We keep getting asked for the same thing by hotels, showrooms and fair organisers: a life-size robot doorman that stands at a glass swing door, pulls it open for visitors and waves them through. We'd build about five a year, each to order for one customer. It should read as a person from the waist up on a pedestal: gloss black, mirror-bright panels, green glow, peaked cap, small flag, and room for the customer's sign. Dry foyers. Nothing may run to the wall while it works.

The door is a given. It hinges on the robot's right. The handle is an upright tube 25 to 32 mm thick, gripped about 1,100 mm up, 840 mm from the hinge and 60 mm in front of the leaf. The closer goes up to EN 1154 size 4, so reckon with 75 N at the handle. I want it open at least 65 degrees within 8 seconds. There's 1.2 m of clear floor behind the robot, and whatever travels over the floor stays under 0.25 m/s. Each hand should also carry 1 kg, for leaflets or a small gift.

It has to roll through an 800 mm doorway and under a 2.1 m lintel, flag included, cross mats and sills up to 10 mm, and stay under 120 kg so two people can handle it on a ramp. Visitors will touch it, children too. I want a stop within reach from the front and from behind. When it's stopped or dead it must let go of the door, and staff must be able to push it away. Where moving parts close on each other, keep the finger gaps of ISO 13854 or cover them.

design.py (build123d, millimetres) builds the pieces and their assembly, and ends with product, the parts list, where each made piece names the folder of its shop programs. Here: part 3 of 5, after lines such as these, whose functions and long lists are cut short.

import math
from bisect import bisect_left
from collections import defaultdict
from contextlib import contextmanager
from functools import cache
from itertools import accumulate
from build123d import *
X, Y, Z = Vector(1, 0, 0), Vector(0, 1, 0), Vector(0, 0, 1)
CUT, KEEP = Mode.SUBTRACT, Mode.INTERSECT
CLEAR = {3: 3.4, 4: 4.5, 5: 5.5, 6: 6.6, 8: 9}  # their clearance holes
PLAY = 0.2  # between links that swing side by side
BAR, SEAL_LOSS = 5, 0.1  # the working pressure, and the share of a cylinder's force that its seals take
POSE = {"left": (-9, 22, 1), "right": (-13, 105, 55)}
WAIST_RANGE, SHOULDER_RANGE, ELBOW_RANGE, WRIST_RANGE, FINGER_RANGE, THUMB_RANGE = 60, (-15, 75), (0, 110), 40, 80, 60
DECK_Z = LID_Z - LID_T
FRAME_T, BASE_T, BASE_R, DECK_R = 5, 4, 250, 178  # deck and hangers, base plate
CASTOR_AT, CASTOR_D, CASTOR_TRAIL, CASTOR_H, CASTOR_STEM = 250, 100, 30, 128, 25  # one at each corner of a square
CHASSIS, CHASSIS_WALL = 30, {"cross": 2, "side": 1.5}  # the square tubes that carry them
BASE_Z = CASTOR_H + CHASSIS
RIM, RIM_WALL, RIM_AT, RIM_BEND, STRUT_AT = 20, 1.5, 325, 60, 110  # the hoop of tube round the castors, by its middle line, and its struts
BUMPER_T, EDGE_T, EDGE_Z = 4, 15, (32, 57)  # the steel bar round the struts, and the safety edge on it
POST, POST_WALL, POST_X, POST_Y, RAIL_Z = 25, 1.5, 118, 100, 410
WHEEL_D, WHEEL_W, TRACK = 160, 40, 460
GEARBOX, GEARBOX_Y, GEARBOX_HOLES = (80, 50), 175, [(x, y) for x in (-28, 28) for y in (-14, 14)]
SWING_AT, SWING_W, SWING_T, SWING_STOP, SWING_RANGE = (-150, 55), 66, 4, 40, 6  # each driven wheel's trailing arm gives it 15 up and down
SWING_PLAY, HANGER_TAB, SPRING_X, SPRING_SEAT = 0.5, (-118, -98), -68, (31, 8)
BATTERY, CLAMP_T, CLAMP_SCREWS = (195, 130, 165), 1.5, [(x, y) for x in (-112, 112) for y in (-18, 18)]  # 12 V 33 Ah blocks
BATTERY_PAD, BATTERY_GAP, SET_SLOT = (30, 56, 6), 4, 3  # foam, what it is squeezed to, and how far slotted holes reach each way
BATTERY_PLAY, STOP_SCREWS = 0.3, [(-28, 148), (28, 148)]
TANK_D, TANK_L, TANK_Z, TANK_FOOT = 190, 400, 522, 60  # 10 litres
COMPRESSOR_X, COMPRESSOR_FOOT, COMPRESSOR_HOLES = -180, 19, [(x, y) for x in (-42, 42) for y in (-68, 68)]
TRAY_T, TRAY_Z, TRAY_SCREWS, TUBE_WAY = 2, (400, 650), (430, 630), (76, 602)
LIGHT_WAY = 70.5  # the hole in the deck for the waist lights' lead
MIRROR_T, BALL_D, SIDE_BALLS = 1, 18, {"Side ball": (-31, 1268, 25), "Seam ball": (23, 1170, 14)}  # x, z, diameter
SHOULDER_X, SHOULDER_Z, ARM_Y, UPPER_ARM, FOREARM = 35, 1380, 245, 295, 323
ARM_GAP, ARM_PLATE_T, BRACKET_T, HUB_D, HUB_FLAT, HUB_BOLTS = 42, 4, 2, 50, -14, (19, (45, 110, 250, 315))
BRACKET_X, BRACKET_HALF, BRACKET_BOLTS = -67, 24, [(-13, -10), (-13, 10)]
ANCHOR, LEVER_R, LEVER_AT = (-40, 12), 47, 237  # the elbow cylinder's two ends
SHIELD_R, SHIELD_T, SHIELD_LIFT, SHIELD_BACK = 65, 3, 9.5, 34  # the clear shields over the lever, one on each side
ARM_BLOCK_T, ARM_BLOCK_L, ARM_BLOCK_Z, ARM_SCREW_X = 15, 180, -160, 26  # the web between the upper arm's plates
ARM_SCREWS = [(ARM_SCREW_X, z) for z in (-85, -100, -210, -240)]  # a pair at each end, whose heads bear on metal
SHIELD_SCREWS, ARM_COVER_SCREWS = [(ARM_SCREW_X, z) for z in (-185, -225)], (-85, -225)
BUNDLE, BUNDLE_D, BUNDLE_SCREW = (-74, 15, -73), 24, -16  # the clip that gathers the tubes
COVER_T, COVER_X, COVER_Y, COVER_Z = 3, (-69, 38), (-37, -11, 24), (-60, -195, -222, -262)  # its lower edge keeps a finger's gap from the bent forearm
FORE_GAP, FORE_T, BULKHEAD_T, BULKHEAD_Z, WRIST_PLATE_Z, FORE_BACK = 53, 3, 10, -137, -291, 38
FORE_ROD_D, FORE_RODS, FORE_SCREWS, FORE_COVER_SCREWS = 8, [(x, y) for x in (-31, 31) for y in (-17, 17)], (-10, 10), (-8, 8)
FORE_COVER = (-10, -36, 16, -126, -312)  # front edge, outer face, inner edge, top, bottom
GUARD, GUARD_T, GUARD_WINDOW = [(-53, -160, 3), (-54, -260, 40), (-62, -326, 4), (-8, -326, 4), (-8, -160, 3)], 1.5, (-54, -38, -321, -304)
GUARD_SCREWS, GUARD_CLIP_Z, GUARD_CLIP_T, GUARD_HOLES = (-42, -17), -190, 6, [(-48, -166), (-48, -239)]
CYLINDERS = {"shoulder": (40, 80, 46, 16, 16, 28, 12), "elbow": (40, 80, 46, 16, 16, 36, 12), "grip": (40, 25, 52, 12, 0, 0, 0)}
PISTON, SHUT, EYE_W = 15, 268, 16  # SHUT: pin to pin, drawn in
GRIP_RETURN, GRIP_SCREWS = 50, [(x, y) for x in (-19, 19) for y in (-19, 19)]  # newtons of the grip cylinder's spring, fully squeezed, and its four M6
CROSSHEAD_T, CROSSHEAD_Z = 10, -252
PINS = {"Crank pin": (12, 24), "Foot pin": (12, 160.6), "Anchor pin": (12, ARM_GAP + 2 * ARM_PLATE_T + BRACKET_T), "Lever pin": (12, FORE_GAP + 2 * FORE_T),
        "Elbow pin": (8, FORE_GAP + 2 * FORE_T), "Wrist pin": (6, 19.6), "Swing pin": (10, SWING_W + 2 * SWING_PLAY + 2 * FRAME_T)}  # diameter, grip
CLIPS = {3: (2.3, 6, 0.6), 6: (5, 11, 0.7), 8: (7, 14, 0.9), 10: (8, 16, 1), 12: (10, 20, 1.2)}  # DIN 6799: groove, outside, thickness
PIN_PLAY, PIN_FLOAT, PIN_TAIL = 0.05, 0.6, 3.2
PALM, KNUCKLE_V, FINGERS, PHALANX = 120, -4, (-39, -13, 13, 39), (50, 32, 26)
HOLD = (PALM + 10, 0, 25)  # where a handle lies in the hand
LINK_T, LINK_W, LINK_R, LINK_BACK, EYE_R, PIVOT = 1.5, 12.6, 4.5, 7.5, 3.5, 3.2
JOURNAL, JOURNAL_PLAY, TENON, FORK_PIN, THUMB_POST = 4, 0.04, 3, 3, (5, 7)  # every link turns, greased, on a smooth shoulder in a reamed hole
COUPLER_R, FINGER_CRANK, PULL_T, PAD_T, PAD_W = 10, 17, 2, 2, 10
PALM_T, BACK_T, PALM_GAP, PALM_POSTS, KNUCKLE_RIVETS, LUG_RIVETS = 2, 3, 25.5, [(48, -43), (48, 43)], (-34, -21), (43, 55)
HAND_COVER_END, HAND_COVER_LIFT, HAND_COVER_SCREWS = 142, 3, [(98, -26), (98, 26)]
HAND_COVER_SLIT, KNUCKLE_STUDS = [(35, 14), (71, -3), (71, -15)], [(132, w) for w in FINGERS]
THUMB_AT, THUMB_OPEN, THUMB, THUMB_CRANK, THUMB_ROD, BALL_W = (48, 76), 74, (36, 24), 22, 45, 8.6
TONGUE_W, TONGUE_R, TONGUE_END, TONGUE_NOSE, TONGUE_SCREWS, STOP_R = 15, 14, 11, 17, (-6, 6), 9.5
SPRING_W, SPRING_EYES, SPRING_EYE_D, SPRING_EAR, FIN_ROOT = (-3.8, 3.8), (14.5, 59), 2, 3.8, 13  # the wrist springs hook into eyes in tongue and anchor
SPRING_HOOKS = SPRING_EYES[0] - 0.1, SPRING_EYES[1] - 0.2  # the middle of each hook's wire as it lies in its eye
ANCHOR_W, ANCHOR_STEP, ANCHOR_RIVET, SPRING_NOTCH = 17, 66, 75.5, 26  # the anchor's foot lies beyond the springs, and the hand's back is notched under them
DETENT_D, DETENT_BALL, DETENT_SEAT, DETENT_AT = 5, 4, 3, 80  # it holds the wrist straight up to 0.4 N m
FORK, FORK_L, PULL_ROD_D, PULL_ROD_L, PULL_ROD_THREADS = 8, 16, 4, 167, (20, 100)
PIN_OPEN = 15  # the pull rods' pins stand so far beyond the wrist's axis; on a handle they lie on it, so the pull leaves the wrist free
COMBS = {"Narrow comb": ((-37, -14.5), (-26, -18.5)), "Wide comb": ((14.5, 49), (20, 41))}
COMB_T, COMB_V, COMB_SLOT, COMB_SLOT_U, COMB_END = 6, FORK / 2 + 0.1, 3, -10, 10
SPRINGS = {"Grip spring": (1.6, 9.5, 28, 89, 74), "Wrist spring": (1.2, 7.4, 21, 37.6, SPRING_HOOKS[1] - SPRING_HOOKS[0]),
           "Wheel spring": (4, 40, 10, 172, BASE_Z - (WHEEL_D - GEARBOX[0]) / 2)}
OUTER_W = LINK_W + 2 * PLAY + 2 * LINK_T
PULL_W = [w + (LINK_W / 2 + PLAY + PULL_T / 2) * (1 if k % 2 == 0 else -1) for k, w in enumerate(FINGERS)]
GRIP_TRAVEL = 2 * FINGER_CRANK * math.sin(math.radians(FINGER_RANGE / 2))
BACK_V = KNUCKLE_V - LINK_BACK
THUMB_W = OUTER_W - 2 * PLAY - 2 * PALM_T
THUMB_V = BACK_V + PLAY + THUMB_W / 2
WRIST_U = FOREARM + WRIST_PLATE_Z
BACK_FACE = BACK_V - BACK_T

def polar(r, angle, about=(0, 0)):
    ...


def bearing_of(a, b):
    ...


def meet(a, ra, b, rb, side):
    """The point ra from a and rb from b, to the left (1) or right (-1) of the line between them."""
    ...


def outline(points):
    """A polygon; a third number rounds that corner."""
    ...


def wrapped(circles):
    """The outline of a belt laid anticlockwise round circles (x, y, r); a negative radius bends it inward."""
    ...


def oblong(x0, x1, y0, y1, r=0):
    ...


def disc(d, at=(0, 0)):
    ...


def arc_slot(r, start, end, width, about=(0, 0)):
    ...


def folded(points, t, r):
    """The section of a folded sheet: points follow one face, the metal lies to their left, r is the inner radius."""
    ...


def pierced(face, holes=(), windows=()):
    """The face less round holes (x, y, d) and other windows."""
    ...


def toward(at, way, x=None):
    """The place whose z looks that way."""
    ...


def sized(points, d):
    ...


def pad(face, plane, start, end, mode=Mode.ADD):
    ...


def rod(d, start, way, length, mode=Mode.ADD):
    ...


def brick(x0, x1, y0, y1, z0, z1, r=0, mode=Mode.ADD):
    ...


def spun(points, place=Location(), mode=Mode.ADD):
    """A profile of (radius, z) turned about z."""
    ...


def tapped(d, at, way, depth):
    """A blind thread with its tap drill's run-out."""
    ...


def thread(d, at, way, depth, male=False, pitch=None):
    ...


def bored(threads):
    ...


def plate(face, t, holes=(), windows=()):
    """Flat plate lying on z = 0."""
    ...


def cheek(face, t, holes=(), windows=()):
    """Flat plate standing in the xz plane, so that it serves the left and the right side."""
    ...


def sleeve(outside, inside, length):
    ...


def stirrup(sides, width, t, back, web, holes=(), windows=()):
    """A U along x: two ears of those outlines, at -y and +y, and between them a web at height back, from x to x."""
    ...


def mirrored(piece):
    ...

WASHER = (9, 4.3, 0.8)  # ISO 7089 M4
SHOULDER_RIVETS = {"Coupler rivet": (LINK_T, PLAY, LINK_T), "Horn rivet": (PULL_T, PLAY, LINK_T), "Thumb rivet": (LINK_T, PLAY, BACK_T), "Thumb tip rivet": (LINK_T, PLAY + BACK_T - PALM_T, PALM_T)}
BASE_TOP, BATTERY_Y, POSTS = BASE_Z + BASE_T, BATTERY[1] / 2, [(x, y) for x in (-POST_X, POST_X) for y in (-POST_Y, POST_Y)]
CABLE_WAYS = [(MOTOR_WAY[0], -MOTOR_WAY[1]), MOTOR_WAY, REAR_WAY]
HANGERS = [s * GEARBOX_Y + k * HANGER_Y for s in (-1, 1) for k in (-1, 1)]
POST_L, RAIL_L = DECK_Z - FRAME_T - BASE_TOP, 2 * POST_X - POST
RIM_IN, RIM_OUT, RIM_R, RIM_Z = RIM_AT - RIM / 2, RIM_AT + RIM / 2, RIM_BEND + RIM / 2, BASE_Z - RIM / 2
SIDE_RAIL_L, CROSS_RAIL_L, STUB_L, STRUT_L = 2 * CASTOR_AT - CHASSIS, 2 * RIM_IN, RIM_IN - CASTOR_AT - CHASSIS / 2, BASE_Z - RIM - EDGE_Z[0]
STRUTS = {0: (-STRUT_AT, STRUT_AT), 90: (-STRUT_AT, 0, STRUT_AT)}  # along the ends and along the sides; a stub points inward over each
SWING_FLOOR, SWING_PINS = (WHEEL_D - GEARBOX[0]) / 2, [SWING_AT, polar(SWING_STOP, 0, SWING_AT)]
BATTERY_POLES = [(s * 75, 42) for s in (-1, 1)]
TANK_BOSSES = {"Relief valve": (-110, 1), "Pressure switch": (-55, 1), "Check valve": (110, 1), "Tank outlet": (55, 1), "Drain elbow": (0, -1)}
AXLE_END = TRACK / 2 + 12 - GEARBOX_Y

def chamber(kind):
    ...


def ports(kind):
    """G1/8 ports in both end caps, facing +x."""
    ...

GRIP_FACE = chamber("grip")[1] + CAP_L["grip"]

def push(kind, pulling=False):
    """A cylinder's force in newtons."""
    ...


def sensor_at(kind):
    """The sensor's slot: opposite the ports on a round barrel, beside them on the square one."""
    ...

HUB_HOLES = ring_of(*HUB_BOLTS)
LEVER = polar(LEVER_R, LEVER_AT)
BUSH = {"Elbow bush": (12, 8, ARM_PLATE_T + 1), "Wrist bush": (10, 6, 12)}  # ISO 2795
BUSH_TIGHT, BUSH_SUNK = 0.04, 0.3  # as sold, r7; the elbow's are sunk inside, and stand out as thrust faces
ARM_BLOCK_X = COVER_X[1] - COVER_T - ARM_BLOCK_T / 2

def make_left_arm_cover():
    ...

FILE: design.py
@cache
def make_right_arm_cover():
    return mirrored(make_left_arm_cover())


@cache
def make_bush(name):
    outside, bore, length = BUSH[name]
    return sleeve(outside + BUSH_TIGHT, bore, length)


@cache
def make_shaft_washer():
    return sleeve(26, CLEAR[6], 3)


# ---------------------------------------------------------------- forearm: the elbow at the origin, the wrist below it
FORE_SCREW_Z = BULKHEAD_Z + BULKHEAD_T / 2
ROD_W = [*PULL_W, THUMB_ROD]
COMB_SCREWS = [(-w, s * (COMB_V + COMB_T / 2)) for _, screws in COMBS.values() for w in screws for s in (-1, 1)]


@cache
def make_elbow_plate():
    shape = wrapped([(-4, 0, 21), (LEVER[0], LEVER[1], 13), (-35, BULKHEAD_Z + 3, 3), (29, BULKHEAD_Z + 3, 3), (22, -14, 8)])
    holes = [(0, 0, 8), (*LEVER, PINS["Lever pin"][0]), *((x, FORE_SCREW_Z, CLEAR[5]) for x in FORE_SCREWS), (-8, -34, 3.4), (-22, -20, 3.4)]
    return cheek(shape, FORE_T, holes, [oblong(-28, -6, -112, -SHIELD_R - 3, 6)])


@cache
def make_elbow_trim():
    return cheek(oblong(9, 31, -114, -12, 2), MIRROR_T)


def bulkhead(front, holes, edge_screws, size):
    with BuildPart() as part:
        pad(pierced(oblong(front, FORE_BACK, -FORE_GAP / 2, FORE_GAP / 2, 6), [*holes, *sized(FORE_RODS, CLEAR[5])]), Plane.XY, 0, BULKHEAD_T)
        for y in FORE_COVER_SCREWS:
            tapped(4, (FORE_BACK, y, BULKHEAD_T / 2), -X, 6)
        for x in edge_screws:
            for s in (-1, 1):
                tapped(size, (x, s * FORE_GAP / 2, BULKHEAD_T / 2), -s * Y, 10)
    return part.part


@cache
def make_bulkhead():
    return bulkhead(-FORE_BACK - 4, [(0, 0, CYLINDERS["grip"][3] + 2), *sized(GRIP_SCREWS, CLEAR[6])], FORE_SCREWS, 5)


@cache
def make_wrist_plate():
    return bulkhead(-THUMB_ROD - 7, [*((-w, 0, PULL_ROD_D + 0.2) for w in ROD_W), *((0, y, CLEAR[4]) for y in TONGUE_SCREWS), *sized(COMB_SCREWS, CLEAR[3])], GUARD_SCREWS, 4)


@cache
def make_fork_comb(name):
    """Drawn in (u, w). It takes the forks' side load when the wrist is bent, so that the pull rods only pull."""
    (low, high), screws = COMBS[name]
    slots = [wrapped([(COMB_SLOT_U, w, COMB_SLOT / 2), (COMB_END, w, COMB_SLOT / 2)]) for w in PULL_W if low < w < high]
    shape = outline([(-WRIST_U, low), (COMB_END, low, 1.5), (COMB_END, high, 1.5), (-WRIST_U, high)])
    with BuildPart() as part:
        pad(pierced(shape, windows=slots), Plane.XZ, -COMB_T / 2, COMB_T / 2)
        for w in screws:
            tapped(3, (-WRIST_U, 0, w), X, 11)
    return part.part


@cache
def make_forearm_guard():
    """The bright plate over the pull rods, ahead of the black cover."""
    holes = [*((x, WRIST_PLATE_Z + BULKHEAD_T / 2, CLEAR[4]) for x in GUARD_SCREWS), *sized([(FORE_RODS[0][0], GUARD_CLIP_Z), *GUARD_HOLES], CLEAR[3])]
    return cheek(outline(GUARD), GUARD_T, holes, [oblong(*GUARD_WINDOW, 1.5)])


@cache
def make_guard_clip():
    """It slides on a forearm rod and holds the top of the guard"""
    reach = FORE_GAP / 2 + FORE_RODS[0][1]
    with BuildPart() as part:
        pad(pierced(oblong(-reach, reach, -reach, reach, 2), [(0, 0, FORE_ROD_D + 0.2)]), Plane.XY, -GUARD_CLIP_T / 2, GUARD_CLIP_T / 2)
        rod(3, (0, 0, 0), X, reach, CUT)
    return part.part


FORE_ROD_L = BULKHEAD_Z - WRIST_PLATE_Z - BULKHEAD_T


def pillar(d, length, screw, depth):
    with BuildPart() as part:
        rod(d, (0, 0, 0), Z, length)
        tapped(screw, (0, 0, 0), Z, depth)
        tapped(screw, (0, 0, length), -Z, depth)
    return part.part


@cache
def make_forearm_rod():
    return pillar(FORE_ROD_D, FORE_ROD_L, 5, 12)

@cache
def make_left_forearm_cover():
    front, outer, inner, top, bottom = FORE_COVER
    with BuildPart() as part:
        pad(folded([(front, outer), (FORE_BACK + COVER_T, outer), (FORE_BACK + COVER_T, inner)], COVER_T, 6), Plane.XY, bottom, top)
        for y in FORE_COVER_SCREWS:
            for z in (BULKHEAD_Z, WRIST_PLATE_Z):
                rod(CLEAR[4], (FORE_BACK, y, z + BULKHEAD_T / 2), X, COVER_T, CUT)
    return part.part


@cache
def make_right_forearm_cover():
    return mirrored(make_left_forearm_cover())


@cache
def make_equaliser():
    """The cross bar on the grip cylinder's rod; each pull rod hangs in it on a spring."""
    shape = outline([(-THUMB_ROD - 7, -7, 4), (-14, -7), (-8, -11, 3), (8, -11, 3), (14, -7), (37.5, -7, 4), (37.5, 7, 4), (14, 7), (8, 11, 3), (-8, 11, 3), (-14, 7), (-THUMB_ROD - 7, 7, 4)])
    return plate(shape, CROSSHEAD_T, [(0, 0, 10), *((-w, 0, 4.3) for w in ROD_W)])


@cache
def make_pull_rod():
    return sleeve(PULL_ROD_D, 0, PULL_ROD_L)


FORK_THREAD = thread(4, (-FORK_L, 0, 0), X, 7)


@cache
def make_fork_head():
    with BuildPart() as part:
        pad(pierced(wrapped([(0, 0, FORK / 2), (-FORK_L, FORK / 2, 0), (-FORK_L, -FORK / 2, 0)]), [(0, 0, FORK_PIN)]), Plane.XZ, -FORK / 2, FORK / 2)
        brick(-8, FORK, -PULL_T / 2 - PLAY, PULL_T / 2 + PLAY, -FORK, FORK, mode=CUT)
        bored([FORK_THREAD])
    return part.part


# ---------------------------------------------------------------- hand: each link has its pivot at the origin, u along x and v along z
def lugs(sweep):
    """Where a crossed coupler takes hold, behind the back and before the palm, for a joint that sweeps so far."""
    return polar(COUPLER_R, sweep / 2 - 90), polar(COUPLER_R, 90 - sweep / 2)


BACK_LUG, PALM_LUG = lugs(FINGER_RANGE)
THUMB_BACK_LUG, THUMB_PALM_LUG = lugs(THUMB_RANGE)
FINGER_HORN = polar(FINGER_CRANK, 90 - FINGER_RANGE / 2)
THUMB_HORN = polar(THUMB_CRANK, 90 + THUMB_OPEN - THUMB_RANGE / 2)
WEBS = {"root": (15, PHALANX[0] - 11), "tip": (12, PHALANX[2] + 1), "thumb": (10, THUMB[0] - 11), "thumb tip": (12, THUMB[1] + 1)}
PULL_L = math.dist((PIN_OPEN, 0), (PALM + FINGER_HORN[0], KNUCKLE_V + FINGER_HORN[1]))
COUPLER_L = {"Long coupler": math.hypot(PHALANX[0], 2 * PALM_LUG[1]), "Short coupler": math.hypot(PHALANX[1], 2 * PALM_LUG[1]), "Thumb coupler": math.hypot(THUMB[0], 2 * THUMB_PALM_LUG[1])}


def link_side(start, end, horns=()):
    """A link's side: a bar from pivot to pivot, with a horn from one of them out to each further pin."""
    bar = wrapped([(start, 0, LINK_R), (end, 0, LINK_R)])
    return bar.fuse(*(wrapped([(root, 0, LINK_R - 0.3), (root + u, v, EYE_R)]) for root, (u, v) in horns)).clean().faces()[0] if horns else bar


@cache
def make_knuckle():
    web = (KNUCKLE_RIVETS[0] - 5, KNUCKLE_RIVETS[1] + 5)
    side = wrapped([(0, 0, LINK_R), (web[0] + 2, 0, 2), (web[0], -LINK_R, 0)]).fuse(wrapped([(0, 0, LINK_R - 0.3), (*BACK_LUG, EYE_R)])).clean().faces()[0]
    with BuildPart() as part:
        add(stirrup([side], OUTER_W, LINK_T, -LINK_BACK, web, [(0, 0, JOURNAL), (*BACK_LUG, TENON)]))
        for u in KNUCKLE_RIVETS:
            rod(PIVOT, (u, 0, -LINK_BACK), Z, LINK_T, CUT)
    return part.part


@cache
def make_finger_root(s):
    """The horn for the pull link is on one side, s."""
    end = PHALANX[0]
    holes = sized([(0, 0), (end, 0)], JOURNAL) + sized([FINGER_HORN, (end + BACK_LUG[0], BACK_LUG[1])], TENON)
    sides = [link_side(0, end, [(end, BACK_LUG)]), link_side(0, end, [(0, FINGER_HORN), (end, BACK_LUG)])]
    return stirrup(sides[::s], LINK_W, LINK_T, LINK_BACK, WEBS["root"], holes)


@cache
def make_finger_plate():
    return cheek(link_side(0, PHALANX[1], [(0, PALM_LUG)]), LINK_T, [*sized([(0, 0), (PHALANX[1], 0)], JOURNAL), (*PALM_LUG, TENON)])


def tip_side(end, *lugs):
    return link_side(0, end - 8, [(0, lug) for lug in lugs]).fuse(outline([(8, LINK_R), (8, -LINK_R), (end - 8, -LINK_R, 8), (end + 1, 0, 3), (end + 1, LINK_R)])).clean().faces()[0]


@cache
def make_finger_tip():
    return stirrup([tip_side(PHALANX[2], PALM_LUG), tip_side(PHALANX[2])], LINK_W, LINK_T, LINK_BACK, WEBS["tip"], [(0, 0, JOURNAL), (*PALM_LUG, TENON)])


@cache
def make_thumb_root():
    return stirrup([link_side(0, THUMB[0], [(0, THUMB_HORN)])], THUMB_W, LINK_T, -LINK_BACK, WEBS["thumb"], [(0, 0, THUMB_POST[0]), (THUMB[0], 0, JOURNAL), (*THUMB_HORN, PIVOT)])


THUMB_TIP_BACK, THUMB_JOURNAL = LINK_R + 2 * PALM_T, (THUMB_POST[0] - JOURNAL_PLAY) / 2
THUMB_SPACER = [(THUMB_JOURNAL - 0.2, 0), (THUMB_JOURNAL, 0.2), (THUMB_JOURNAL, THUMB_W + 2 * PLAY), (THUMB_POST[1] / 2, THUMB_W + 2 * PLAY), (THUMB_POST[1] / 2, PALM_GAP)]


@cache
def make_thumb_spacer():
    """The post between the hand's plates that the thumb turns on."""
    with BuildPart() as part:
        spun([(PIVOT / 2, 0), *THUMB_SPACER, (PIVOT / 2, PALM_GAP)])
    return part.part


@cache
def make_thumb_tip():
    return stirrup([tip_side(THUMB[1], THUMB_PALM_LUG)], OUTER_W, PALM_T, THUMB_TIP_BACK, WEBS["thumb tip"], [(0, 0, JOURNAL), (*THUMB_PALM_LUG, TENON)])


def dog_bone(length, waist, t, first=JOURNAL):
    shape = wrapped([(0, 0, waist / 2), (length, 0, waist / 2)]).fuse(disc(2 * EYE_R), disc(2 * EYE_R, (length, 0))).clean().faces()[0]
    return cheek(shape, t, [(0, 0, first), (length, 0, JOURNAL)])


@cache
def make_coupler(name):
    return dog_bone(COUPLER_L[name], 3.6 if name == "Short coupler" else 4.5, LINK_T)


@cache
def make_pull_link():
    return dog_bone(PULL_L, 4.5, PULL_T, FORK_PIN)


@cache
def make_finger_pad(length):
    return plate(oblong(0, length, -PAD_W / 2, PAD_W / 2, 1.5), PAD_T)


PAD_L = {"Long pad": WEBS["root"][1] - WEBS["root"][0], "Tip pad": WEBS["tip"][1] - WEBS["tip"][0]}


DETENT = polar(STOP_R, DETENT_AT)
FIN_GAP, FIN_CORNER, FIN_NOTCHES = 2 * SPRING_W[1] - SPRING_EAR, 1.7, (2 * SPRING_W[0], 0, 2 * SPRING_W[1])


@cache
def make_detent():
    return sleeve(DETENT_D + BUSH_TIGHT, DETENT_BALL + 0.05, TONGUE_W)


@cache
def make_detent_ball():
    with BuildPart() as part:
        Sphere(DETENT_BALL / 2)
    return part.part


@cache
def make_wrist_tongue(notched=True):
    """The wrist springs hook into two ears on its nose."""
    half = [(-WRIST_U, TONGUE_R), (TONGUE_END, TONGUE_R, 9), (TONGUE_END, 1.5, 1), (TONGUE_NOSE, 1.5, 1)]
    shape = outline([*half, *((u, -v, *r) for u, v, *r in half[::-1])])
    with BuildPart() as part:
        pad(pierced(shape, [(0, 0, BUSH["Wrist bush"][0]), (-STOP_R, 0, 3), (*DETENT, DETENT_D)]), Plane.XZ, -TONGUE_W / 2, TONGUE_W / 2)
        for v in TONGUE_SCREWS:
            tapped(4, (-WRIST_U, 0, v), X, 11.5)
        for w in SPRING_W:
            rod(SPRING_EYE_D, (SPRING_EYES[0], w, -2), Z, 4, CUT)
        for w in FIN_NOTCHES if notched else ():
            brick(FIN_ROOT, TONGUE_NOSE + 3, w - FIN_GAP / 2, w + FIN_GAP / 2, -2, 2, FIN_CORNER, CUT)
    return part.part


@cache
def make_spring_anchor():
    """A Z: its ears reach toward the wrist, its foot is riveted on beyond the springs."""
    eye, half = SPRING_EYES[1], ANCHOR_W / 2
    with BuildPart() as part:
        pad(folded([(eye - 3, -PALM_T / 2), (ANCHOR_STEP, -PALM_T / 2), (ANCHOR_STEP, BACK_V), (ANCHOR_RIVET + 5, BACK_V)], PALM_T, PALM_T), Plane.XZ, -half, half)
        for w in FIN_NOTCHES:
            brick(eye - 6, eye + 2, w - FIN_GAP / 2, w + FIN_GAP / 2, -2, 2, 1, CUT)
        for w in SPRING_W:
            rod(SPRING_EYE_D, (eye, w, -2), Z, 4, CUT)
            rod(PIVOT, (ANCHOR_RIVET, w, BACK_V), Z, PALM_T, CUT)
    return part.part


LUG_W = PINS["Wrist pin"][1]


@cache
def make_wrist_lug():
    """Its curved slots run on the stop pin and end the wrist's swing."""
    web, low = (LUG_RIVETS[0] - 5, LUG_RIVETS[1] + 6), BACK_V + 2 * PALM_T
    side = outline([(web[1], low), (web[1], 6, 4), (22, 6, 10), (8, 15, 10), (-15, 15, 14), (-15, -15, 14), (8, -15, 8), (15, low, 3)])
    track = arc_slot(STOP_R, 180 - WRIST_RANGE + 0.6, 180 + WRIST_RANGE - 0.6, PIVOT)
    with BuildPart() as part:
        add(stirrup([side], LUG_W, PALM_T, BACK_V, web, [(0, 0, 6), (*DETENT, DETENT_SEAT)], [track]))
        for u in LUG_RIVETS:
            rod(PIVOT, (u, 0, BACK_V), Z, PALM_T, CUT)
    return part.part


def on_thumb(point, bend=0):
    """A point of the thumb's first link in the palm's (u, w)."""
    return polar(math.hypot(*point), THUMB_OPEN - bend - bearing_of((0, 0), point), THUMB_AT)


@cache
def make_hand_back():
    """Drawn in (u, w)."""
    half = TONGUE_W / 2 + 0.5
    notch = [(17, half, 1), (SPRING_NOTCH, half, 2), (SPRING_NOTCH, -half, 2), (17, -half, 1)]
    shape = outline([(17, -42, 4), (58, -50, 30), (PALM - 14, -50, 4), (PALM - 14, 50, 4), (73, 50, 4), (66, 70, 8), (54, 91, 6), (34, 91, 10), (17, 52, 12), *notch])
    holes = [*((PALM + u, w) for u in KNUCKLE_RIVETS for w in FINGERS), *((u, 0) for u in LUG_RIVETS), *((ANCHOR_RIVET, w) for w in SPRING_W), *PALM_POSTS, *HAND_COVER_SCREWS, THUMB_AT]
    track = arc_slot(THUMB_CRANK, 270 - THUMB_RANGE / 2 - 6, 270 + THUMB_RANGE / 2 + 6, 7, THUMB_AT)
    return cheek(shape, BACK_T, [*sized(holes, PIVOT), (*on_thumb(THUMB_BACK_LUG), TENON)], [track])


@cache
def make_hand_cover():
    """It stands off the hand's back, clear of the rivets, and reaches over the knuckles."""
    shape = outline([(28, -30, 3), (41, -30, 2), (41, -49, 3), (HAND_COVER_END, -49, 6), (HAND_COVER_END, 49, 6), (41, 49, 3), (28, 36, 3)])
    return cheek(shape, PALM_T, sized(PALM_POSTS + HAND_COVER_SCREWS + KNUCKLE_STUDS, CLEAR[3]), [folded(HAND_COVER_SLIT, 3, 2)])


@cache
def make_palm_plate():
    shape = outline([(24, -50, 3), (PALM - 32, -50, 3), (PALM - 32, 50, 6), (68, 56, 10), (56, 84, 6), (38, 84, 6), (24, 56, 8), (24, 8, 1), (44, 8, 2), (44, -8, 2), (24, -8, 1)])
    return cheek(shape, PALM_T, sized([*PALM_POSTS, THUMB_AT], PIVOT), [oblong(56, PALM - 38, w - 6, w + 6, 3) for w in FINGERS])


TIE_TOP = THUMB_ROD + FORK / 2 + BALL_W / 2
TIE_L = math.dist((PIN_OPEN, TIE_TOP, 0), (*on_thumb(THUMB_HORN), THUMB_V))


@cache
def make_thumb_tie():
    """Tie rod with two ball eyes set square to each other."""
    with BuildPart() as part:
        rod(11, (0, -2, 0), Y, 4)
        rod(11, (TIE_L, 0, -2), Z, 4)
        rod(3.6, (4.5, 0, 0), X, TIE_L - 9)
        with Locations((0, 0, 0), (TIE_L, 0, 0)):
            Sphere(4.05, mode=CUT)
    return part.part


@cache
def make_tie_ball():
    with BuildPart() as part:
        Sphere(4)
        rod(4.6, (0, 0, -BALL_W / 2), Z, BALL_W)
        rod(3, (0, 0, -BALL_W / 2), Z, BALL_W, CUT)
    return part.part


# ---------------------------------------------------------------- putting it together
AT, BODIES = defaultdict(list), defaultdict(list)
JOINS, JOINTS, LOOPS, STOPS, COUPLES, FOLLOWERS, DRIVES, TOOLS, SPRUNG, ROLLERS, CABLES = ([] for _ in range(11))
STEPS = [[]]
STANDARD = {"ISO4762": "Cap screw", "ISO7380": "Button screw", "ISO4026": "Set screw", "TAPPING": "Tapping screw", "ROD": "Stud", "ISO4032": "Nut", "ISO4035": "Thin nut", "ISO10511": "Lock nut",
            "DIN1587": "Dome nut", "INSERT": "Insert", "RIVET": "Rivet", "DIN6799": "Clip", "ISO7089": "Washer", "CLINCH": "Clinch nut", "MAGNET": "Magnet"}
HARDWARE = {}


def standard(name):
    kind, size, *black = name.split()
    title = " ".join([STANDARD[kind], size, *black])
    HARDWARE[title] = {"bought": f"{kind} {size}", "finish": "blackened steel" if black else "zinc steel"}
    return title


def swung(at, angle, y=0):
    """The place at (x, z), turned from x toward z."""
    return Pos(at[0], y, at[1]) * Rot(0, -angle, 0)


class Link:
    """One moving body and the frame that its pieces are placed in. Right limbs are laid out as left ones, and mirrored."""

    def __init__(self, name, frame=Location(), side="left"):
        self.name, self.frame, self.side, self.flip = name, frame, side, -1 if side == "right" else 1

    def child(self, name, place=Location()):
        return Link(name, self.frame * place, self.side)

    def within(self, place):
        return self.child(self.name, place)

    def point(self, at):
        p = (self.frame * Pos(*Vector(at))).position
        return [round(v, 4) for v in (p.X, p.Y * self.flip, p.Z)]

    def way(self, way):
        w = (self.frame * Pos(*Vector(way).normalized())).position - self.frame.position
        return [w.X, w.Y * self.flip, w.Z]

    def axis(self, way):
        return [v * self.flip for v in self.way(way)]

    def lay(self, piece, place=Location()):
        here = self.within(place)
        AT[piece].append(toward(here.point((0, 0, 0)), here.way(Z), here.way(X)))
        BODIES[self.name].append(copy := f"{piece}-{len(AT[piece])}")
        return copy

    def step(self, copies, way=Z, travel=150, **words):
        STEPS[-1].append({"put": copies, "from": self.way(way), "travel": travel, **words} if STEPS[-1] else {"put": copies})

    def put(self, piece, place=Location(), way=Z, travel=150, on=(), how="glue", **words):
        self.step([copy := self.lay(piece, place)], way, travel, **words)
        JOINS.extend([copy, other, how] for other in on)
        return copy

    def fix(self, name, points, way, travel=None, **words):
        """Standard parts that go in together, against that way."""
        length = float(name.split()[1].rpartition("x")[2]) if "x" in name else 10
        copies = [self.lay(standard(name), toward(p, way)) for p in points]
        self.step(copies, way, travel or length + 5, **words)
        return copies

    def bolt(self, name, points, way, grip):
        """Screws from one side and lock nuts from the other."""
        self.fix(name, points, way)
        self.fix("ISO10511 " + name.split()[1].split("x")[0], [Vector(p) - way * grip for p in points], -way)

    def pivot(self, points, way):
        """Shoulder screws through a finger joint: each nut tightens on its shoulder, so the links keep their play."""
        self.step([self.lay("Pivot screw", toward(Vector(p) + way * OUTER_W / 2, way)) for p in points], way, OUTER_W + 10)
        self.fix("ISO10511 M3", [Vector(p) - way * OUTER_W / 2 for p in points], -way)

    def rivet(self, name, u, way, body, sheet):
        """A shoulder rivet through this link's eye at u, from that side, headed in a sheet of another body."""
        seat = self.child(body.name, toward(X * u + way * SHOULDER_RIVETS[name][0] / 2, way))
        seat.put(name, travel=6, on=[sheet], how="stake")

    def clinch(self, points, sheet):
        """M4 nuts pressed into the underside of a sheet that lies on z = 0."""
        JOINS.extend([nut, sheet, "press"] for nut in self.fix("CLINCH M4", [(*p, 0) for p in points], -Z))

    def washered(self, name, point, way, grip):
        """An M4 screw whose lock nut bears on plastic, over a washer."""
        self.fix(name, [point], way)
        self.fix("ISO7089 M4", [Vector(point) - way * grip], -way, 10)
        self.fix("ISO10511 M4", [Vector(point) - way * (grip + WASHER[2])], -way, 9)

    def pin(self, name, middle, way, clips=-X):
        """A pin from that side, and its two clips."""
        d, grip = PINS[name]
        reach = (grip + PIN_FLOAT) / 2
        pin = self.put(name, toward(Vector(middle) + way * (reach + PIN_TAIL), -way), way, grip + 15)
        for out in (way, -way):
            self.within(toward(Vector(middle) + out * (reach + 0.025), out, -clips)).put(standard(f"DIN6799 {CLIPS[d][0]}"), Location(), -X, 15, [pin], "snap")
        return pin

    def hinge(self, name, on, axis, span=None, at=(0, 0, 0), kind="hinge", **words):
        JOINTS.append({"name": name, "type": kind, "on": on.name, "moves": self.name, "at": self.point(at), "axis": self.way(axis) if kind == "slide" else self.axis(axis),
                       **({"range": [round(v, 2) for v in span]} if span else {}), **words})

    def loop(self, other, at, axis, **words):
        LOOPS.append({"between": [self.name, other.name], "at": self.point(at), "axis": self.axis(axis), **words})

    @contextmanager
    def group(self, name, way=Z, travel=300, **words):
        STEPS.append([])
        yield
        steps = STEPS.pop()
        STEPS[-1].append({"group": name, "steps": steps})
        STEPS[-1].append({"put": ["@" + name], "from": self.way(way), "travel": travel, **words} if len(STEPS[-1]) > 1 else {"put": ["@" + name]})


SOCKETS = {}


def fit_cylinder(kind, barrel, piston, out, place=Location(), outlets=(-Z, -Z)):
    """A cylinder with its rod out so far, its port valves and its stroke sensor."""
    title, barrel, piston = kind.capitalize(), barrel.within(place), piston.within(place)
    pair = [barrel.lay(f"{title} cylinder"), piston.lay(f"{title} piston", Pos(0, 0, out))]
    barrel.step(pair)
    for k, (port, outlet) in enumerate(zip(ports(kind), outlets)):
        seat = toward(port["from"], X, outlet)
        barrel.put("Throttle", seat, X, 20)
        SOCKETS[barrel.side, kind, k] = barrel.within(seat * Pos(15, 0, 11))
    start, end = chamber(kind)
    SOCKETS[barrel.side, kind, "sensor"] = seat = barrel.within(Pos(*sensor_at(kind), start))
    seat.put("Grip sensor" if kind == "grip" else "Arm sensor", Location(), -Z, end - start + 5, pair[:1], "clamp")
    return pair


def hang_cylinder(kind, side, parent, foot, lever, y, outlets):
    """A cylinder between two pins, given as (x, z) in the parent."""
    run = Vector(lever[0] - foot[0], 0, lever[1] - foot[1])
    out, stroke = run.length - SHUT, CYLINDERS[kind][1]
    across, pin = (Y, X) if kind == "elbow" else (Y.cross(run), Y)
    barrel = parent.child(f"{side} {kind} barrel", toward((foot[0], y, foot[1]), run, across))
    piston = barrel.child(f"{side} {kind} rod")
    barrel.hinge(f"{side} {kind} trunnion", parent, pin)
    piston.hinge(f"{side} {kind} stroke", barrel, Z, (-out, stroke - out), kind="slide")
    return fit_cylinder(kind, barrel, piston, out, outlets=outlets), piston.within(Pos(0, 0, run.length))


def moment(force, foot, pivot, crank, angle):
    """What a cylinder from that foot gives on a crank at that angle, after its seals' friction, in N m."""
    return round(force * (1 - SEAL_LOSS) * crank * abs(math.sin(math.radians(bearing_of(foot, polar(crank, angle, pivot)) - angle))) / 1000, 1)


def follow(length, back_lug, palm_lug, bend):
    """How far a crossed coupler folds the next link when this one is bent so far."""
    start = polar(COUPLER_R, bearing_of((0, 0), back_lug) - bend)
    end = meet((length, 0), COUPLER_R, start, math.hypot(length, 2 * palm_lug[1]), -1)
    return bearing_of((length, 0), end) - bearing_of((0, 0), palm_lug), start, end


def fit_finger(name, palm, w, bend, horn_side):
    """Three links on a knuckle; two crossed couplers fold the outer ones as the first is pulled."""
    base = palm.within(Pos(PALM, w, KNUCKLE_V))
    fold, a, b = follow(PHALANX[0], BACK_LUG, PALM_LUG, bend)
    curl, c, d = follow(PHALANX[1], BACK_LUG, PALM_LUG, fold)
    root = base.child(f"{name} root", swung((0, 0), bend))
    middle = root.child(f"{name} middle", swung((PHALANX[0], 0), fold))
    tip = middle.child(f"{name} tip", swung((PHALANX[1], 0), curl))
    for link, on in ((root, palm), (middle, root), (tip, middle)):
        link.hinge(link.name, on, -Y)
    beside, sheets = (OUTER_W - LINK_T) / 2, {}
    for link, piece, web, rubber in ((root, "Finger root " + ("A" if horn_side * palm.flip > 0 else "B"), "root", "Long pad"), (tip, "Finger tip", "tip", "Tip pad")):
        sheets[link] = link.put(piece, way=X, travel=40)
        link.put(rubber, Pos(WEBS[web][0], 0, LINK_BACK), Z, 20, [sheets[link]])
    short = middle.child(f"{name} short coupler", swung(c, bearing_of(c, d), palm.flip * (LINK_T * 1.5 + PLAY - LINK_W / 2)))
    short.put("Short coupler", way=-Z, travel=40)
    for u, link in ((0, root), (COUPLER_L["Short coupler"], tip)):
        short.rivet("Coupler rivet", u, Y * palm.flip, link, sheets[link])
    for s in (-1, 1):
        sheets[middle] = middle.put("Finger plate", Pos(0, s * beside, 0), s * Y, 30)
    middle.pivot([(u, 0, 0) for u in (0, PHALANX[1])], Y)
    sheets[base] = base.put("Knuckle", way=-X, travel=60)
    base.pivot([(0, 0, 0)], Y)
    long = root.child(f"{name} long coupler", swung(a, bearing_of(a, b), beside + LINK_T + PLAY))
    long.put("Long coupler", way=Y, travel=30)
    for u, link in ((0, base), (COUPLER_L["Long coupler"], middle)):
        long.rivet("Coupler rivet", u, Y, link, sheets[link])
    for link, before, after, length in ((long, palm, middle, "Long coupler"), (short, root, tip, "Short coupler")):
        link.hinge(link.name, before, -Y)
        link.loop(after, (COUPLER_L[length], 0, 0), -Y)
    return root, sheets[root]


def fit_thumb(name, palm, back, grip, pin_u):
    """It swings in the hand's plane, toward the index finger; the door is drawn by the hooked fingers."""
    top = Vector(pin_u, TIE_TOP, 0)
    horn = meet(THUMB_AT, THUMB_CRANK, (top.X, top.Y), math.sqrt(TIE_L ** 2 - THUMB_V ** 2), 1)
    bend = (bearing_of(THUMB_AT, on_thumb(THUMB_HORN)) - bearing_of(THUMB_AT, horn) + 180) % 360 - 180
    fold, a, b = follow(THUMB[0], THUMB_BACK_LUG, THUMB_PALM_LUG, bend)
    root = palm.child(f"{name} root", Pos(*THUMB_AT, THUMB_V) * Rot(0, 0, THUMB_OPEN - bend) * Rot(90, 0, 0))
    tip = root.child(f"{name} tip", swung((THUMB[0], 0), fold))
    low = Vector(*horn, THUMB_V)
    tie = palm.child(f"{name} tie", toward(top, (low - top).cross(Y), low - top))
    coupler = root.child(f"{name} coupler", swung(a, bearing_of(a, b), -OUTER_W / 2 - SHOULDER_RIVETS["Thumb tip rivet"][1] - LINK_T / 2))
    with palm.group(name, Z, 60):
        root.put("Thumb root")
        root.step([tie.lay("Thumb tie"), root.lay("Tie ball", toward((THUMB_HORN[0], 0, THUMB_HORN[1]), Y)), grip.lay("Tie ball", toward((0, TIE_TOP, 0), Y))], Vector(THUMB_HORN[0], 0, THUMB_HORN[1]), 40)
        root.bolt("ISO7380 M3x18", [(THUMB_HORN[0], -THUMB_W / 2, THUMB_HORN[1])], -Y, THUMB_W)
        grip.put("Fork head", Pos(0, THUMB_ROD, 0), -Y, 30)
        grip.bolt("ISO7380 M3x22", [(0, THUMB_ROD - FORK / 2, 0)], -Y, FORK + BALL_W)
        tip.put("Tip pad", Pos(WEBS["thumb tip"][0], 0, THUMB_TIP_BACK), Z, 20, [end := tip.put("Thumb tip", way=X, travel=40)])
        tip.pivot([(0, 0, 0)], -Y)
    coupler.put("Thumb coupler", way=-Y, travel=30)
    coupler.rivet("Thumb rivet", 0, -Y, palm, back)
    coupler.rivet("Thumb tip rivet", COUPLER_L["Thumb coupler"], -Y, tip, end)
    for link, on in ((root, palm), (tip, root), (coupler, palm)):
        link.hinge(link.name, on, -Y)
    coupler.loop(tip, (COUPLER_L["Thumb coupler"], 0, 0), -Y)
    tie.hinge(tie.name, grip, X, kind="ball")
    tie.loop(root, (TIE_L, 0, 0), Z, type="ball")


def fit_hand(side, fore, grip, pin_u, bend):
    """fore and grip stand in the hand's frame, at the wrist and at the pull rods' pins."""
    palm = fore.child(f"{side} palm")
    flat = lambda v: Pos(0, 0, v) * Rot(-90, 0, 0)
    tongue = fore.put("Wrist tongue")
    fore.put("Wrist bush", toward((0, -BUSH["Wrist bush"][2] / 2, 0), Y), Y, 30, [tongue], "press")
    seated = LUG_W / 2 - PALM_T - math.sqrt(DETENT_BALL ** 2 - DETENT_SEAT ** 2) / 2
    proud = seated + DETENT_BALL / 2 - TONGUE_W / 2
    plungers = [fore.child(f"{side} detent {k}", toward((DETENT[0], s * seated, DETENT[1]), s * Y)) for k, s in enumerate((-1, 1), 1)]
    balls = {link.lay("Detent ball"): link for link in plungers}
    fore.step([detent := fore.lay("Wrist detent", toward((DETENT[0], -TONGUE_W / 2, DETENT[1]), Y)), *balls], Y, 30)
    JOINS.append([detent, tongue, "press"])
    with palm.group(f"{side} hand back", X, 60, aside={ball: [-proud * v for v in link.way(Z)] for ball, link in balls.items()}):
        back = palm.put("Hand back", flat(BACK_V - BACK_T / 2))
        lug = palm.put("Wrist lug", travel=40)
        palm.put("Spring anchor", travel=20)
        palm.fix(f"RIVET 3x{BACK_T + PALM_T}", [*((u, 0, BACK_FACE) for u in LUG_RIVETS), *((ANCHOR_RIVET, w, BACK_FACE) for w in SPRING_W)], -Z, 5)
    for ball, link in balls.items():
        link.hinge(link.name, fore, Z, (-proud, 0), kind="slide")
        FOLLOWERS.append({"joint": link.name, "between": [ball, lug], "toward": 1})
    stop = fore.put("Stop pin", toward((-STOP_R, -10, 0), Y), Y, 25, [tongue], "press")
    palm.pin("Wrist pin", (0, 0, 0), Y, Z)
    for w in SPRING_W:
        ends = [(u, w, 0) for u in SPRING_HOOKS]
        SPRUNG.append({"copy": palm.put("Wrist spring", toward(ends[0], X, Z), Z, 40), "from": [fore.name, fore.point(ends[0])], "to": [palm.name, palm.point(ends[1])]})
    horn = polar(FINGER_CRANK, 90 - FINGER_RANGE / 2 + bend, (PALM, KNUCKLE_V))
    for w, pull_w, finger in zip(FINGERS, PULL_W, ("little finger", "ring finger", "middle finger", "index finger")):
        with palm.group(f"{side} {finger}", Z, 80):
            out = Y * math.copysign(1, pull_w - w)
            root, sheet = fit_finger(f"{side} {finger}", palm, w, bend, out.Y)
            link = palm.child(f"{side} {finger} link", swung((pin_u, 0), bearing_of((pin_u, 0), horn), pull_w))
            link.put("Pull link", way=out, travel=30)
            link.rivet("Horn rivet", PULL_L, out, root, sheet)
            grip.put("Fork head", Pos(0, pull_w, 0), -X, 30)
            eye = grip.within(toward(Y * pull_w + out * FORK / 2, out, X))
            pin = eye.put("Fork pin", travel=15)
            eye.put(standard(f"DIN6799 {CLIPS[FORK_PIN][0]}"), Pos(0, 0, -FORK - PLAY - CLIPS[FORK_PIN][2] - 0.025), -X, 10, [pin], "snap")
        link.hinge(link.name, grip, -Y)
        link.loop(root, (PULL_L, 0, 0), -Y)
        palm.fix(f"RIVET 3x{BACK_T + LINK_T:g}", [(PALM + u, w, BACK_FACE) for u in KNUCKLE_RIVETS], -Z, 5)
    fit_thumb(f"{side} thumb", palm, back, grip, pin_u)
    for at in PALM_POSTS:
        palm.put("Palm spacer", Pos(*at, BACK_V), Z, 40)
    palm.put("Thumb spacer", Pos(*THUMB_AT, BACK_V), Z, 40)
    inner = palm.put("Palm plate", flat(BACK_V + PALM_GAP + PALM_T / 2), Z, 30)
    face = BACK_V + PALM_GAP + PALM_T  # the nuts are on the back, for the palm passes the skirt
    palm.bolt("ISO7380 M3x35", [(*THUMB_AT, face)], Z, face - BACK_FACE)
    under = BACK_FACE - HAND_COVER_LIFT
    palm.step([palm.lay("Cover spacer", Pos(*at, under)) for at in PALM_POSTS + HAND_COVER_SCREWS], -Z, 10)
    with palm.group(f"{side} hand cover", -Z, 20):
        palm.put("Hand cover", flat(under - PALM_T / 2))
        palm.fix("ISO7380 M3x5", [(*at, under) for at in KNUCKLE_STUDS], Z)
        palm.fix("DIN1587 M3", [(*at, under - PALM_T) for at in KNUCKLE_STUDS], -Z)
    palm.bolt("ISO4762 M3x40", [(*at, face) for at in PALM_POSTS], Z, face - under + PALM_T)
    palm.bolt("ISO7380 M3x14", [(*at, under - PALM_T) for at in HAND_COVER_SCREWS], -Z, BACK_V - under + PALM_T)
    palm.hinge(f"{side} wrist", fore, -Y, (-WRIST_RANGE, WRIST_RANGE), **({"after": {"left elbow": 60}} if side == "left" else {}))  # only the door bends it, with the forearm raised
    STOPS.extend({"joint": f"{side} wrist", "at": s * WRIST_RANGE, "between": [lug, stop]} for s in (-1, 1))
    TOOLS.append({"on": inner, "at": palm.point(HOLD), "payload_kg": 1})


def fit_forearm(side, fore, bend):
    """Built from the hand upward, so that each plate drops over the pull rods."""
    horn = polar(FINGER_CRANK, 90 - FINGER_RANGE / 2 + bend, (PALM, KNUCKLE_V))
    pin_u = horn[0] - math.sqrt(PULL_L ** 2 - horn[1] ** 2)
    drawn, seat, top = PIN_OPEN - pin_u, CROSSHEAD_Z + CROSSHEAD_T, BULKHEAD_Z + BULKHEAD_T
    grip, wrist = fore.child(f"{side} grip", Pos(0, 0, drawn)), fore.within(toward((0, 0, -FOREARM), Y, -Z))
    fit_hand(side, wrist, wrist.child(grip.name, Pos(pin_u, 0, 0)), pin_u, bend)
    fork = FORK_L - FOREARM - PIN_OPEN
    for k, w in enumerate(ROD_W, 1):  # the lock nut meets the wrist plate as the finger shuts; the thin nut locks the fork
        with grip.group(f"{side} pull rod {k}", Z, 20):
            grip.put("Pull rod", Pos(-w, 0, fork - 6))
            stop, = grip.fix("ISO10511 M4", [(-w, 0, WRIST_PLATE_Z - GRIP_TRAVEL)], -Z, 25)
            grip.fix("ISO4035 M4", [(-w, 0, fork + 2)], -Z, 15)
    with fore.group(f"{side} wrist plate", Z, 160):
        wall = fore.put("Wrist plate", Pos(0, 0, WRIST_PLATE_Z))
        wrist.step([wrist.lay(name, Pos(0, 0, s * (COMB_V + COMB_T / 2)) * Rot(-90, 0, 0)) for name in COMBS for s in (-1, 1)], X, 20)
        fore.fix("ISO4762 M3x20", [(*at, WRIST_PLATE_Z + BULKHEAD_T) for at in COMB_SCREWS], Z)
    fore.fix("ISO4762 M4x20", [(0, y, WRIST_PLATE_Z + BULKHEAD_T) for y in TONGUE_SCREWS], Z)
    grip.step([grip.lay(standard("ISO10511 M4"), toward((-w, 0, CROSSHEAD_Z), -Z, Y)) for w in ROD_W], Z, 95)
    grip.put("Equaliser", Pos(0, 0, CROSSHEAD_Z), Z, 95)
    grip.step([grip.lay("Grip spring", Pos(-w, 0, seat)) for w in ROD_W], Z, 85)
    for name, over in (("ISO7089 M4", 0), ("ISO10511 M4", WASHER[2])):
        grip.fix(name, [(-w, 0, seat + SPRINGS["Grip spring"][4] + over) for w in ROD_W], Z)
    fore.step([fore.lay("Forearm rod", Pos(*at, WRIST_PLATE_Z + BULKHEAD_T)) for at in FORE_RODS], Z, 140)
    for at in FORE_RODS:
        fore.fix("ISO7380 M5x20", [(*at, WRIST_PLATE_Z)], -Z)
    fore.put("Guard clip", toward((*FORE_RODS[0], GUARD_CLIP_Z), Z, -Y), Z, 80)
    with fore.group(f"{side} grip cylinder", Z, 130):
        pair = fit_cylinder("grip", fore, fore.child(grip.name), CYLINDERS["grip"][1] - drawn, toward((0, 0, top + GRIP_FACE), -Z, X))
        fore.put("Bulkhead", Pos(0, 0, BULKHEAD_Z), -Z, 145)
        fore.fix("ISO4762 M6x20", [(*at, BULKHEAD_Z) for at in GRIP_SCREWS], -Z)
        grip.fix("ISO4035 M10x1.25", [(0, 0, seat + 5)], -Z, 30)
    fore.fix("ISO7380 M5x20", [(*at, top) for at in FORE_RODS], Z)
    for s in (-1, 1):
        cheek_y = s * (FORE_GAP + FORE_T) / 2
        outside = fore.put("Elbow plate", Pos(0, cheek_y, 0), s * Y, 30)
        fore.fix("ISO7380 M5x12", [(x, cheek_y + s * FORE_T / 2, FORE_SCREW_Z) for x in FORE_SCREWS], s * Y)
        if s < 0:
            fore.put("Elbow trim", Pos(0, cheek_y - (FORE_T + MIRROR_T) / 2, 0), -Y, 30, [outside])
    fore.put("Forearm guard", Pos(0, -(FORE_GAP + GUARD_T) / 2, 0), -Y, 30)
    fore.fix("ISO7380 M4x8", [(x, -FORE_GAP / 2 - GUARD_T, WRIST_PLATE_Z + BULKHEAD_T / 2) for x in GUARD_SCREWS], -Y)
    fore.fix("ISO7380 M3x5", [(FORE_RODS[0][0], -FORE_GAP / 2 - GUARD_T, GUARD_CLIP_Z)], -Y)
    fore.put(f"{side.capitalize()} forearm cover", way=X - Y, travel=80)
    fore.fix("ISO7380 M4x8 black", [(FORE_BACK + COVER_T, y, z + BULKHEAD_T / 2) for y in FORE_COVER_SCREWS for z in (BULKHEAD_Z, WRIST_PLATE_Z)], X)
    # The controller shuts a hand only with the forearm raised, away from the skirt.
    grip.hinge(grip.name, fore, Z, (-drawn, GRIP_TRAVEL - drawn), kind="slide", **({"after": {"left elbow": 60}} if side == "left" else {}))
    # The range is the pull rods'. The piston goes further and squeezes their springs, to 93 N a finger on a handle
    # A 32 mm handle moves 4.1 mm for each mm of rod, so the four fingers hold 90 N before friction.
    # Only the cylinder's own spring opens the hand, so a blocked finger's pull link bears 50 N at most.
    STOPS.append({"joint": grip.name, "at": round(GRIP_TRAVEL - drawn, 2), "between": [stop, wall]})
    DRIVES.append({"joint": grip.name, "by": pair, "rated": round(push("grip", True) * (1 - SEAL_LOSS) - GRIP_RETURN), "peak": round(push("grip", True) - GRIP_RETURN), "speed": 20})

def fit_arm(side, upper):
    _, elbow, bend = POSE[side]
    fore, cheek_y = upper.child(f"{side} forearm", Pos(0, 0, -UPPER_ARM) * Rot(0, elbow, 0)), (ARM_GAP + ARM_PLATE_T) / 2
    fit_forearm(side, fore, bend)
    lever = polar(LEVER_R, LEVER_AT - elbow, (0, -UPPER_ARM))
    with upper.group(f"{side} upper arm", Z, 120):
        pair, eye = hang_cylinder("elbow", side, upper, ANCHOR, lever, 0, (-Z, -Z))
        upper.put("Shoulder hub", toward((0, -ARM_GAP / 2, 0), Y, X), Z, 60)
        upper.put("Arm block", Pos(ARM_BLOCK_X, 0, ARM_BLOCK_Z), X, 60)
        for s in (-1, 1):
            upper.put("Anchor spacer", toward((ANCHOR[0], s * ARM_GAP / 2, ANCHOR[1]), -s * Y), s * Y, 30)
            with upper.group(f"{side} arm plate {s + 1}", s * Y, 40):
                wall = upper.put("Upper arm plate", Pos(0, s * cheek_y, 0))
                upper.put("Elbow bush", toward((0, s * (ARM_GAP / 2 + BUSH_SUNK), -UPPER_ARM), s * Y), s * Y, 10, [wall], "press")
            upper.fix("ISO7380 M5x12", [(x, s * (ARM_GAP / 2 + ARM_PLATE_T), z) for x, z in ARM_SCREWS], s * Y)
        with upper.group(f"{side} shoulder bracket", -Y, 40):
            upper.put("Shoulder bracket", Rot(90 - 90 * upper.flip, 0, 0))
            upper.fix("ISO7380 M4x6", [(BRACKET_X + BRACKET_T, *at) for at in BRACKET_BOLTS], X)
            upper.fix("DIN1587 M4", [(BRACKET_X, *at) for at in BRACKET_BOLTS], -X)
        for holes, over in ((HUB_HOLES[1:3], BRACKET_T), (HUB_HOLES[::3], 0)):
            upper.bolt("ISO7380 M5x60", [(x, -ARM_GAP / 2 - ARM_PLATE_T - over, z) for x, z in holes], -Y, ARM_GAP + 2 * ARM_PLATE_T + over)
        upper.pin("Anchor pin", (ANCHOR[0], -BRACKET_T / 2, ANCHOR[1]), -Y)
    fore.pin("Elbow pin", (0, 0, 0), -Y)
    fore.step([fore.lay("Lever spacer", toward((LEVER[0], s * FORE_GAP / 2, LEVER[1]), -s * Y)) for s in (-1, 1)], -X - Z, 30)
    fore.pin("Lever pin", (LEVER[0], 0, LEVER[1]), -Y)
    face = ARM_GAP / 2 + ARM_PLATE_T
    for s in (-1, 1):
        upper.step([upper.lay("Shield spacer", toward((x, s * face, z), s * Y)) for x, z in SHIELD_SCREWS], s * Y, 15)
        upper.put("Elbow shield", Pos(0, s * (face + SHIELD_LIFT + SHIELD_T / 2), 0), s * Y, 20)
        upper.fix("ISO7380 M5x25", [(x, s * (face + SHIELD_LIFT + SHIELD_T), z) for x, z in SHIELD_SCREWS], s * Y)
    with upper.group(f"{side} arm cover", -Y, 100):
        upper.put(f"{side.capitalize()} arm cover")
        seat = upper.within(Pos(COVER_X[0], BUNDLE_SCREW, BUNDLE[2]))
        seat.put("Tube clip", Rot(90 - 90 * upper.flip, 0, 0), -X, 20)
        seat.fix("ISO7380 M4x8", [(COVER_T, 0, 0)], X)
        seat.fix("DIN1587 M4", [(-1.6, 0, 0)], -X)
    upper.fix("ISO7380 M4x10 black", [(COVER_X[1], 0, z) for z in ARM_COVER_SCREWS], X)
    fore.hinge(f"{side} elbow", upper, Y, [a - elbow for a in ELBOW_RANGE])  # the controller opens the hand before it passes the skirt
    eye.loop(fore, (0, 0, 0), X)
    lifts = [moment(push("elbow", True), ANCHOR, (0, -UPPER_ARM), LEVER_R, LEVER_AT - a) for a in ELBOW_RANGE]
    # Rated at the weaker end of the range, peak in the middle. It has no brake: the controller holds it by its stroke sensor, and without air it sinks through its throttles.
    DRIVES.append({"joint": f"{side} elbow", "by": pair, "rated": min(lifts), "peak": round(push("elbow", True) * (1 - SEAL_LOSS) * LEVER_R / 1000, 1), "speed": 45})
    return fore


def fit_base_frame(base):
    """MIG-welded, dressed flush at the sleeves, bosses and tabs, then powder-coated."""
    with base.group("base frame"):
        floor, posts = base.put("Base plate"), []
        rails = [base.put("Side rail", toward((-SIDE_RAIL_L / 2, y, BASE_Z - CHASSIS / 2), X, Z), -Z, 40, [floor], "weld") for y in (-POST_Y, POST_Y)]
        cross, rims = {}, []
        for angle in (0, 180):
            end = base.within(Rot(0, 0, angle))
            cross[angle] = end.put("Cross rail", toward((CASTOR_AT, -CROSS_RAIL_L / 2, BASE_Z - CHASSIS / 2), Y, Z), X, 40, rails, "weld")
            for y in (-CASTOR_AT, CASTOR_AT):
                end.put("Castor boss", Pos(CASTOR_AT, y, CASTOR_H), Z, 40, [cross[angle]], "weld")
            rims.append(end.put("Rim", Pos(0, 0, RIM_Z), -Z, 60, [cross[angle], *rims], "weld"))
        struts = [], []
        for angle in range(0, 360, 90):
            edge = base.within(Rot(0, 0, angle))
            for y in STRUTS[angle % 180]:
                half = int(edge.point((RIM_AT, y, 0))[0] < 0)
                edge.put("Rim stub", toward((RIM_IN, y, RIM_Z), -X, Z), Z, 30, [rims[half], *([cross[angle]] if angle in cross else [])], "weld")
                struts[half].append(edge.put("Rim strut", Pos(RIM_AT, y, EDGE_Z[0]), -Z, 30, [rims[half]], "weld"))
        bars = []
        for angle, under in zip((0, 180), struts):
            bars.append(base.put("Bumper bar", Rot(0, 0, angle), -Z, 40, under + bars, "weld"))
        for y in HANGERS:
            base.put("Swing hanger", Pos(0, y, 0), -Z, 20, [floor], "weld")
        for at in POSTS:
            posts.append(base.put("Post", Pos(*at, BASE_TOP), Z, 50, [floor], "weld"))
            for z in TRAY_SCREWS:
                base.put("Post sleeve", toward((at[0] - POST / 2, at[1], z), X), X, 35, posts[-1:], "weld")
        for k, y in enumerate((-POST_Y, POST_Y)):
            rail = base.put("Tank rail", toward((-RAIL_L / 2, y, RAIL_Z - POST / 2), X, Z), Y * math.copysign(1, y), 200, posts[k::2], "weld")
            for x in (-TANK_FOOT, TANK_FOOT):
                base.put("Rail sleeve", Pos(x, y, RAIL_Z - POST), Z, 35, [rail], "weld")
        deck = base.put("Deck", Location(), Z, 60, posts, "weld")
    base.put("Lead grommet", toward((LIGHT_WAY, 0, DECK_Z - FRAME_T), -Z), -Z, 15, [deck], "press")
    for at in CABLE_WAYS:
        base.put("Cable grommet", Pos(*at, BASE_TOP), Z, 15, [floor], "press")


def fit_wheel(base, side, s):
    """The four castors carry the frame; a spring keeps each driven wheel on the floor over mats, sills and ramps."""
    mount = base.within(Pos(0, s * GEARBOX_Y, 0))
    arm = mount.child(f"{side} swing arm")
    drive = arm.within(Pos(0, 0, WHEEL_D / 2) * Rot(90 - 90 * s, 0, 0))
    wheel = drive.child(f"{side} wheel")
    foot, head = (SPRING_X, 0, SWING_FLOOR), (SPRING_X, 0, BASE_Z)
    mount.put("Spring seat", toward(head, -Z), -Z, 20)
    mount.fix("ISO7380 M5x12", [Vector(head) - Z * SPRING_SEAT[1]], -Z)
    with mount.group(f"{side} drive", -Z, 200):
        arm.put("Swing arm")
        drive.step(pair := [drive.lay("Wheel gearmotor"), wheel.lay("Wheel shaft")], s * Z, 60)
        arm.fix("ISO7380 M6x16", [(x, y, SWING_FLOOR - SWING_T) for x, y in GEARBOX_HOLES], -Z)
        middle = toward((0, TRACK / 2 - GEARBOX_Y, 0), Y, X)
        wheel.step([wheel.lay("Wheel hub", middle), tyre := wheel.lay("Tyre", middle)], Y, 120)
        wheel.put("Shaft washer", toward((0, AXLE_END + 1, 0), Y), Y, 40)
        wheel.fix("ISO7380 M6x16", [(0, AXLE_END + 4, 0)], Y)
        arm.put("Spring seat", Pos(*foot), Z, 40)
        arm.fix("ISO7380 M5x12", [Vector(foot) + Z * SPRING_SEAT[1]], Z)
        SPRUNG.append({"copy": arm.put("Wheel spring", Pos(*foot), Z, 40), "from": [arm.name, arm.point(foot)], "to": [base.name, mount.point(head)]})
    for x, z in SWING_PINS:
        stop = arm.pin("Swing pin", (x, 0, z), s * Y, -Z)
    arm.hinge(arm.name, base, Y, (-SWING_RANGE, SWING_RANGE), (SWING_AT[0], 0, SWING_AT[1]))
    STOPS.extend({"joint": arm.name, "at": k * SWING_RANGE, "between": [stop, f"Swing hanger-{2 + s}"]} for k in (-1, 1))
    wheel.hinge(wheel.name, arm, s * Y, at=(0, TRACK / 2 - GEARBOX_Y, 0))
    ROLLERS.append([wheel.name, tyre])
    DRIVES.append({"joint": wheel.name, "by": pair, "rated": 10, "peak": 20, "speed": 143, "brake": True})  # 100 W, 60:1; the driver keeps it to 0.2 m/s
    SOCKETS["drive", s] = drive


def fit_pedestal(base):
    fit_base_frame(base)
    for side, s in zip(POSE, (-1, 1)):
        fit_wheel(base, side, s)
        for end, x in (("front", -CASTOR_AT), ("rear", CASTOR_AT)):
            mount = base.within(Pos(x, s * CASTOR_AT, 0))
            fork = mount.child(f"{end} {side} castor")
            roller = fork.child(f"{fork.name} wheel", Pos(CASTOR_TRAIL, 0, CASTOR_D / 2))
            mount.step([mount.lay("Castor head"), fork.lay("Castor fork"), tread := roller.lay("Castor wheel", Rot(90, 0, 0))], -Z, 40)
            fork.hinge(fork.name, base, Z, at=(0, 0, CASTOR_H - 10))
            roller.hinge(roller.name, fork, Y)
            ROLLERS.append([roller.name, tread])
    for angle in (0, 180):
        end = base.within(Rot(0, 0, angle) * Pos(0, 0, BASE_TOP))
        with end.group(f"battery clamp {angle}", X, 220):
            clamp = end.put("Battery clamp")
            end.put("Battery pad", Pos(BATTERY[0] / 2 - 2, 0, BATTERY[2] + BATTERY_GAP - BATTERY_PAD[2]), -Z, 20, [clamp])
        end.fix("ISO7380 M5x8", [(*at, CLAMP_T) for at in CLAMP_SCREWS[2:]], Z)
    base.put("Compressor", Pos(COMPRESSOR_X, 0, BASE_TOP), -X, 160)
    for s in (-1, 1):
        base.fix("ISO4762 M5x25", [(COMPRESSOR_X + x, y, BASE_TOP + COMPRESSOR_FOOT) for x, y in COMPRESSOR_HOLES if s * y > 0], Z, 60, path=[[0, 0, 60], [0, s * 300, 0]])


def fit_batteries(base):
    """Last, as they are changed: with a side skirt and a stop off, each slides straight out over its wheel, its poles 42 under the nearest steel."""
    for angle in (180, 0):
        shelf = base.within(Rot(0, 0, angle) * Pos(0, 0, BASE_TOP))
        with shelf.group(f"battery {angle}", Y, 330):
            battery = shelf.put("Battery", Pos(0, BATTERY_Y, 0))
            for x, y in BATTERY_POLES:
                shelf.put("Terminal boot", Pos(x, BATTERY_Y + y, BATTERY[2]), Z, 15, [battery], "press")
        shelf.put("Battery stop", way=Y, travel=140)
        shelf.fix("ISO7380 M5x8", [(*at, CLAMP_T) for at in STOP_SCREWS], Z)


def fit_tank(base):
    with base.group("tank", Y, 480):
        base.put("Tank", Pos(0, 0, TANK_Z))
        for name, (y, s) in TANK_BOSSES.items():
            if s > 0:
                base.put(name, toward((0, y, TANK_Z + TANK_D / 2 + 8), Z, X), Z, 20)
    base.put("Drain elbow", toward((0, 0, TANK_Z - TANK_D / 2 - 8), -Z, X), -Z, 20)
    base.fix("ISO4762 M6x35", [(x, y, RAIL_Z - POST) for x in (-TANK_FOOT, TANK_FOOT) for y in (-POST_Y, POST_Y)], -Z)
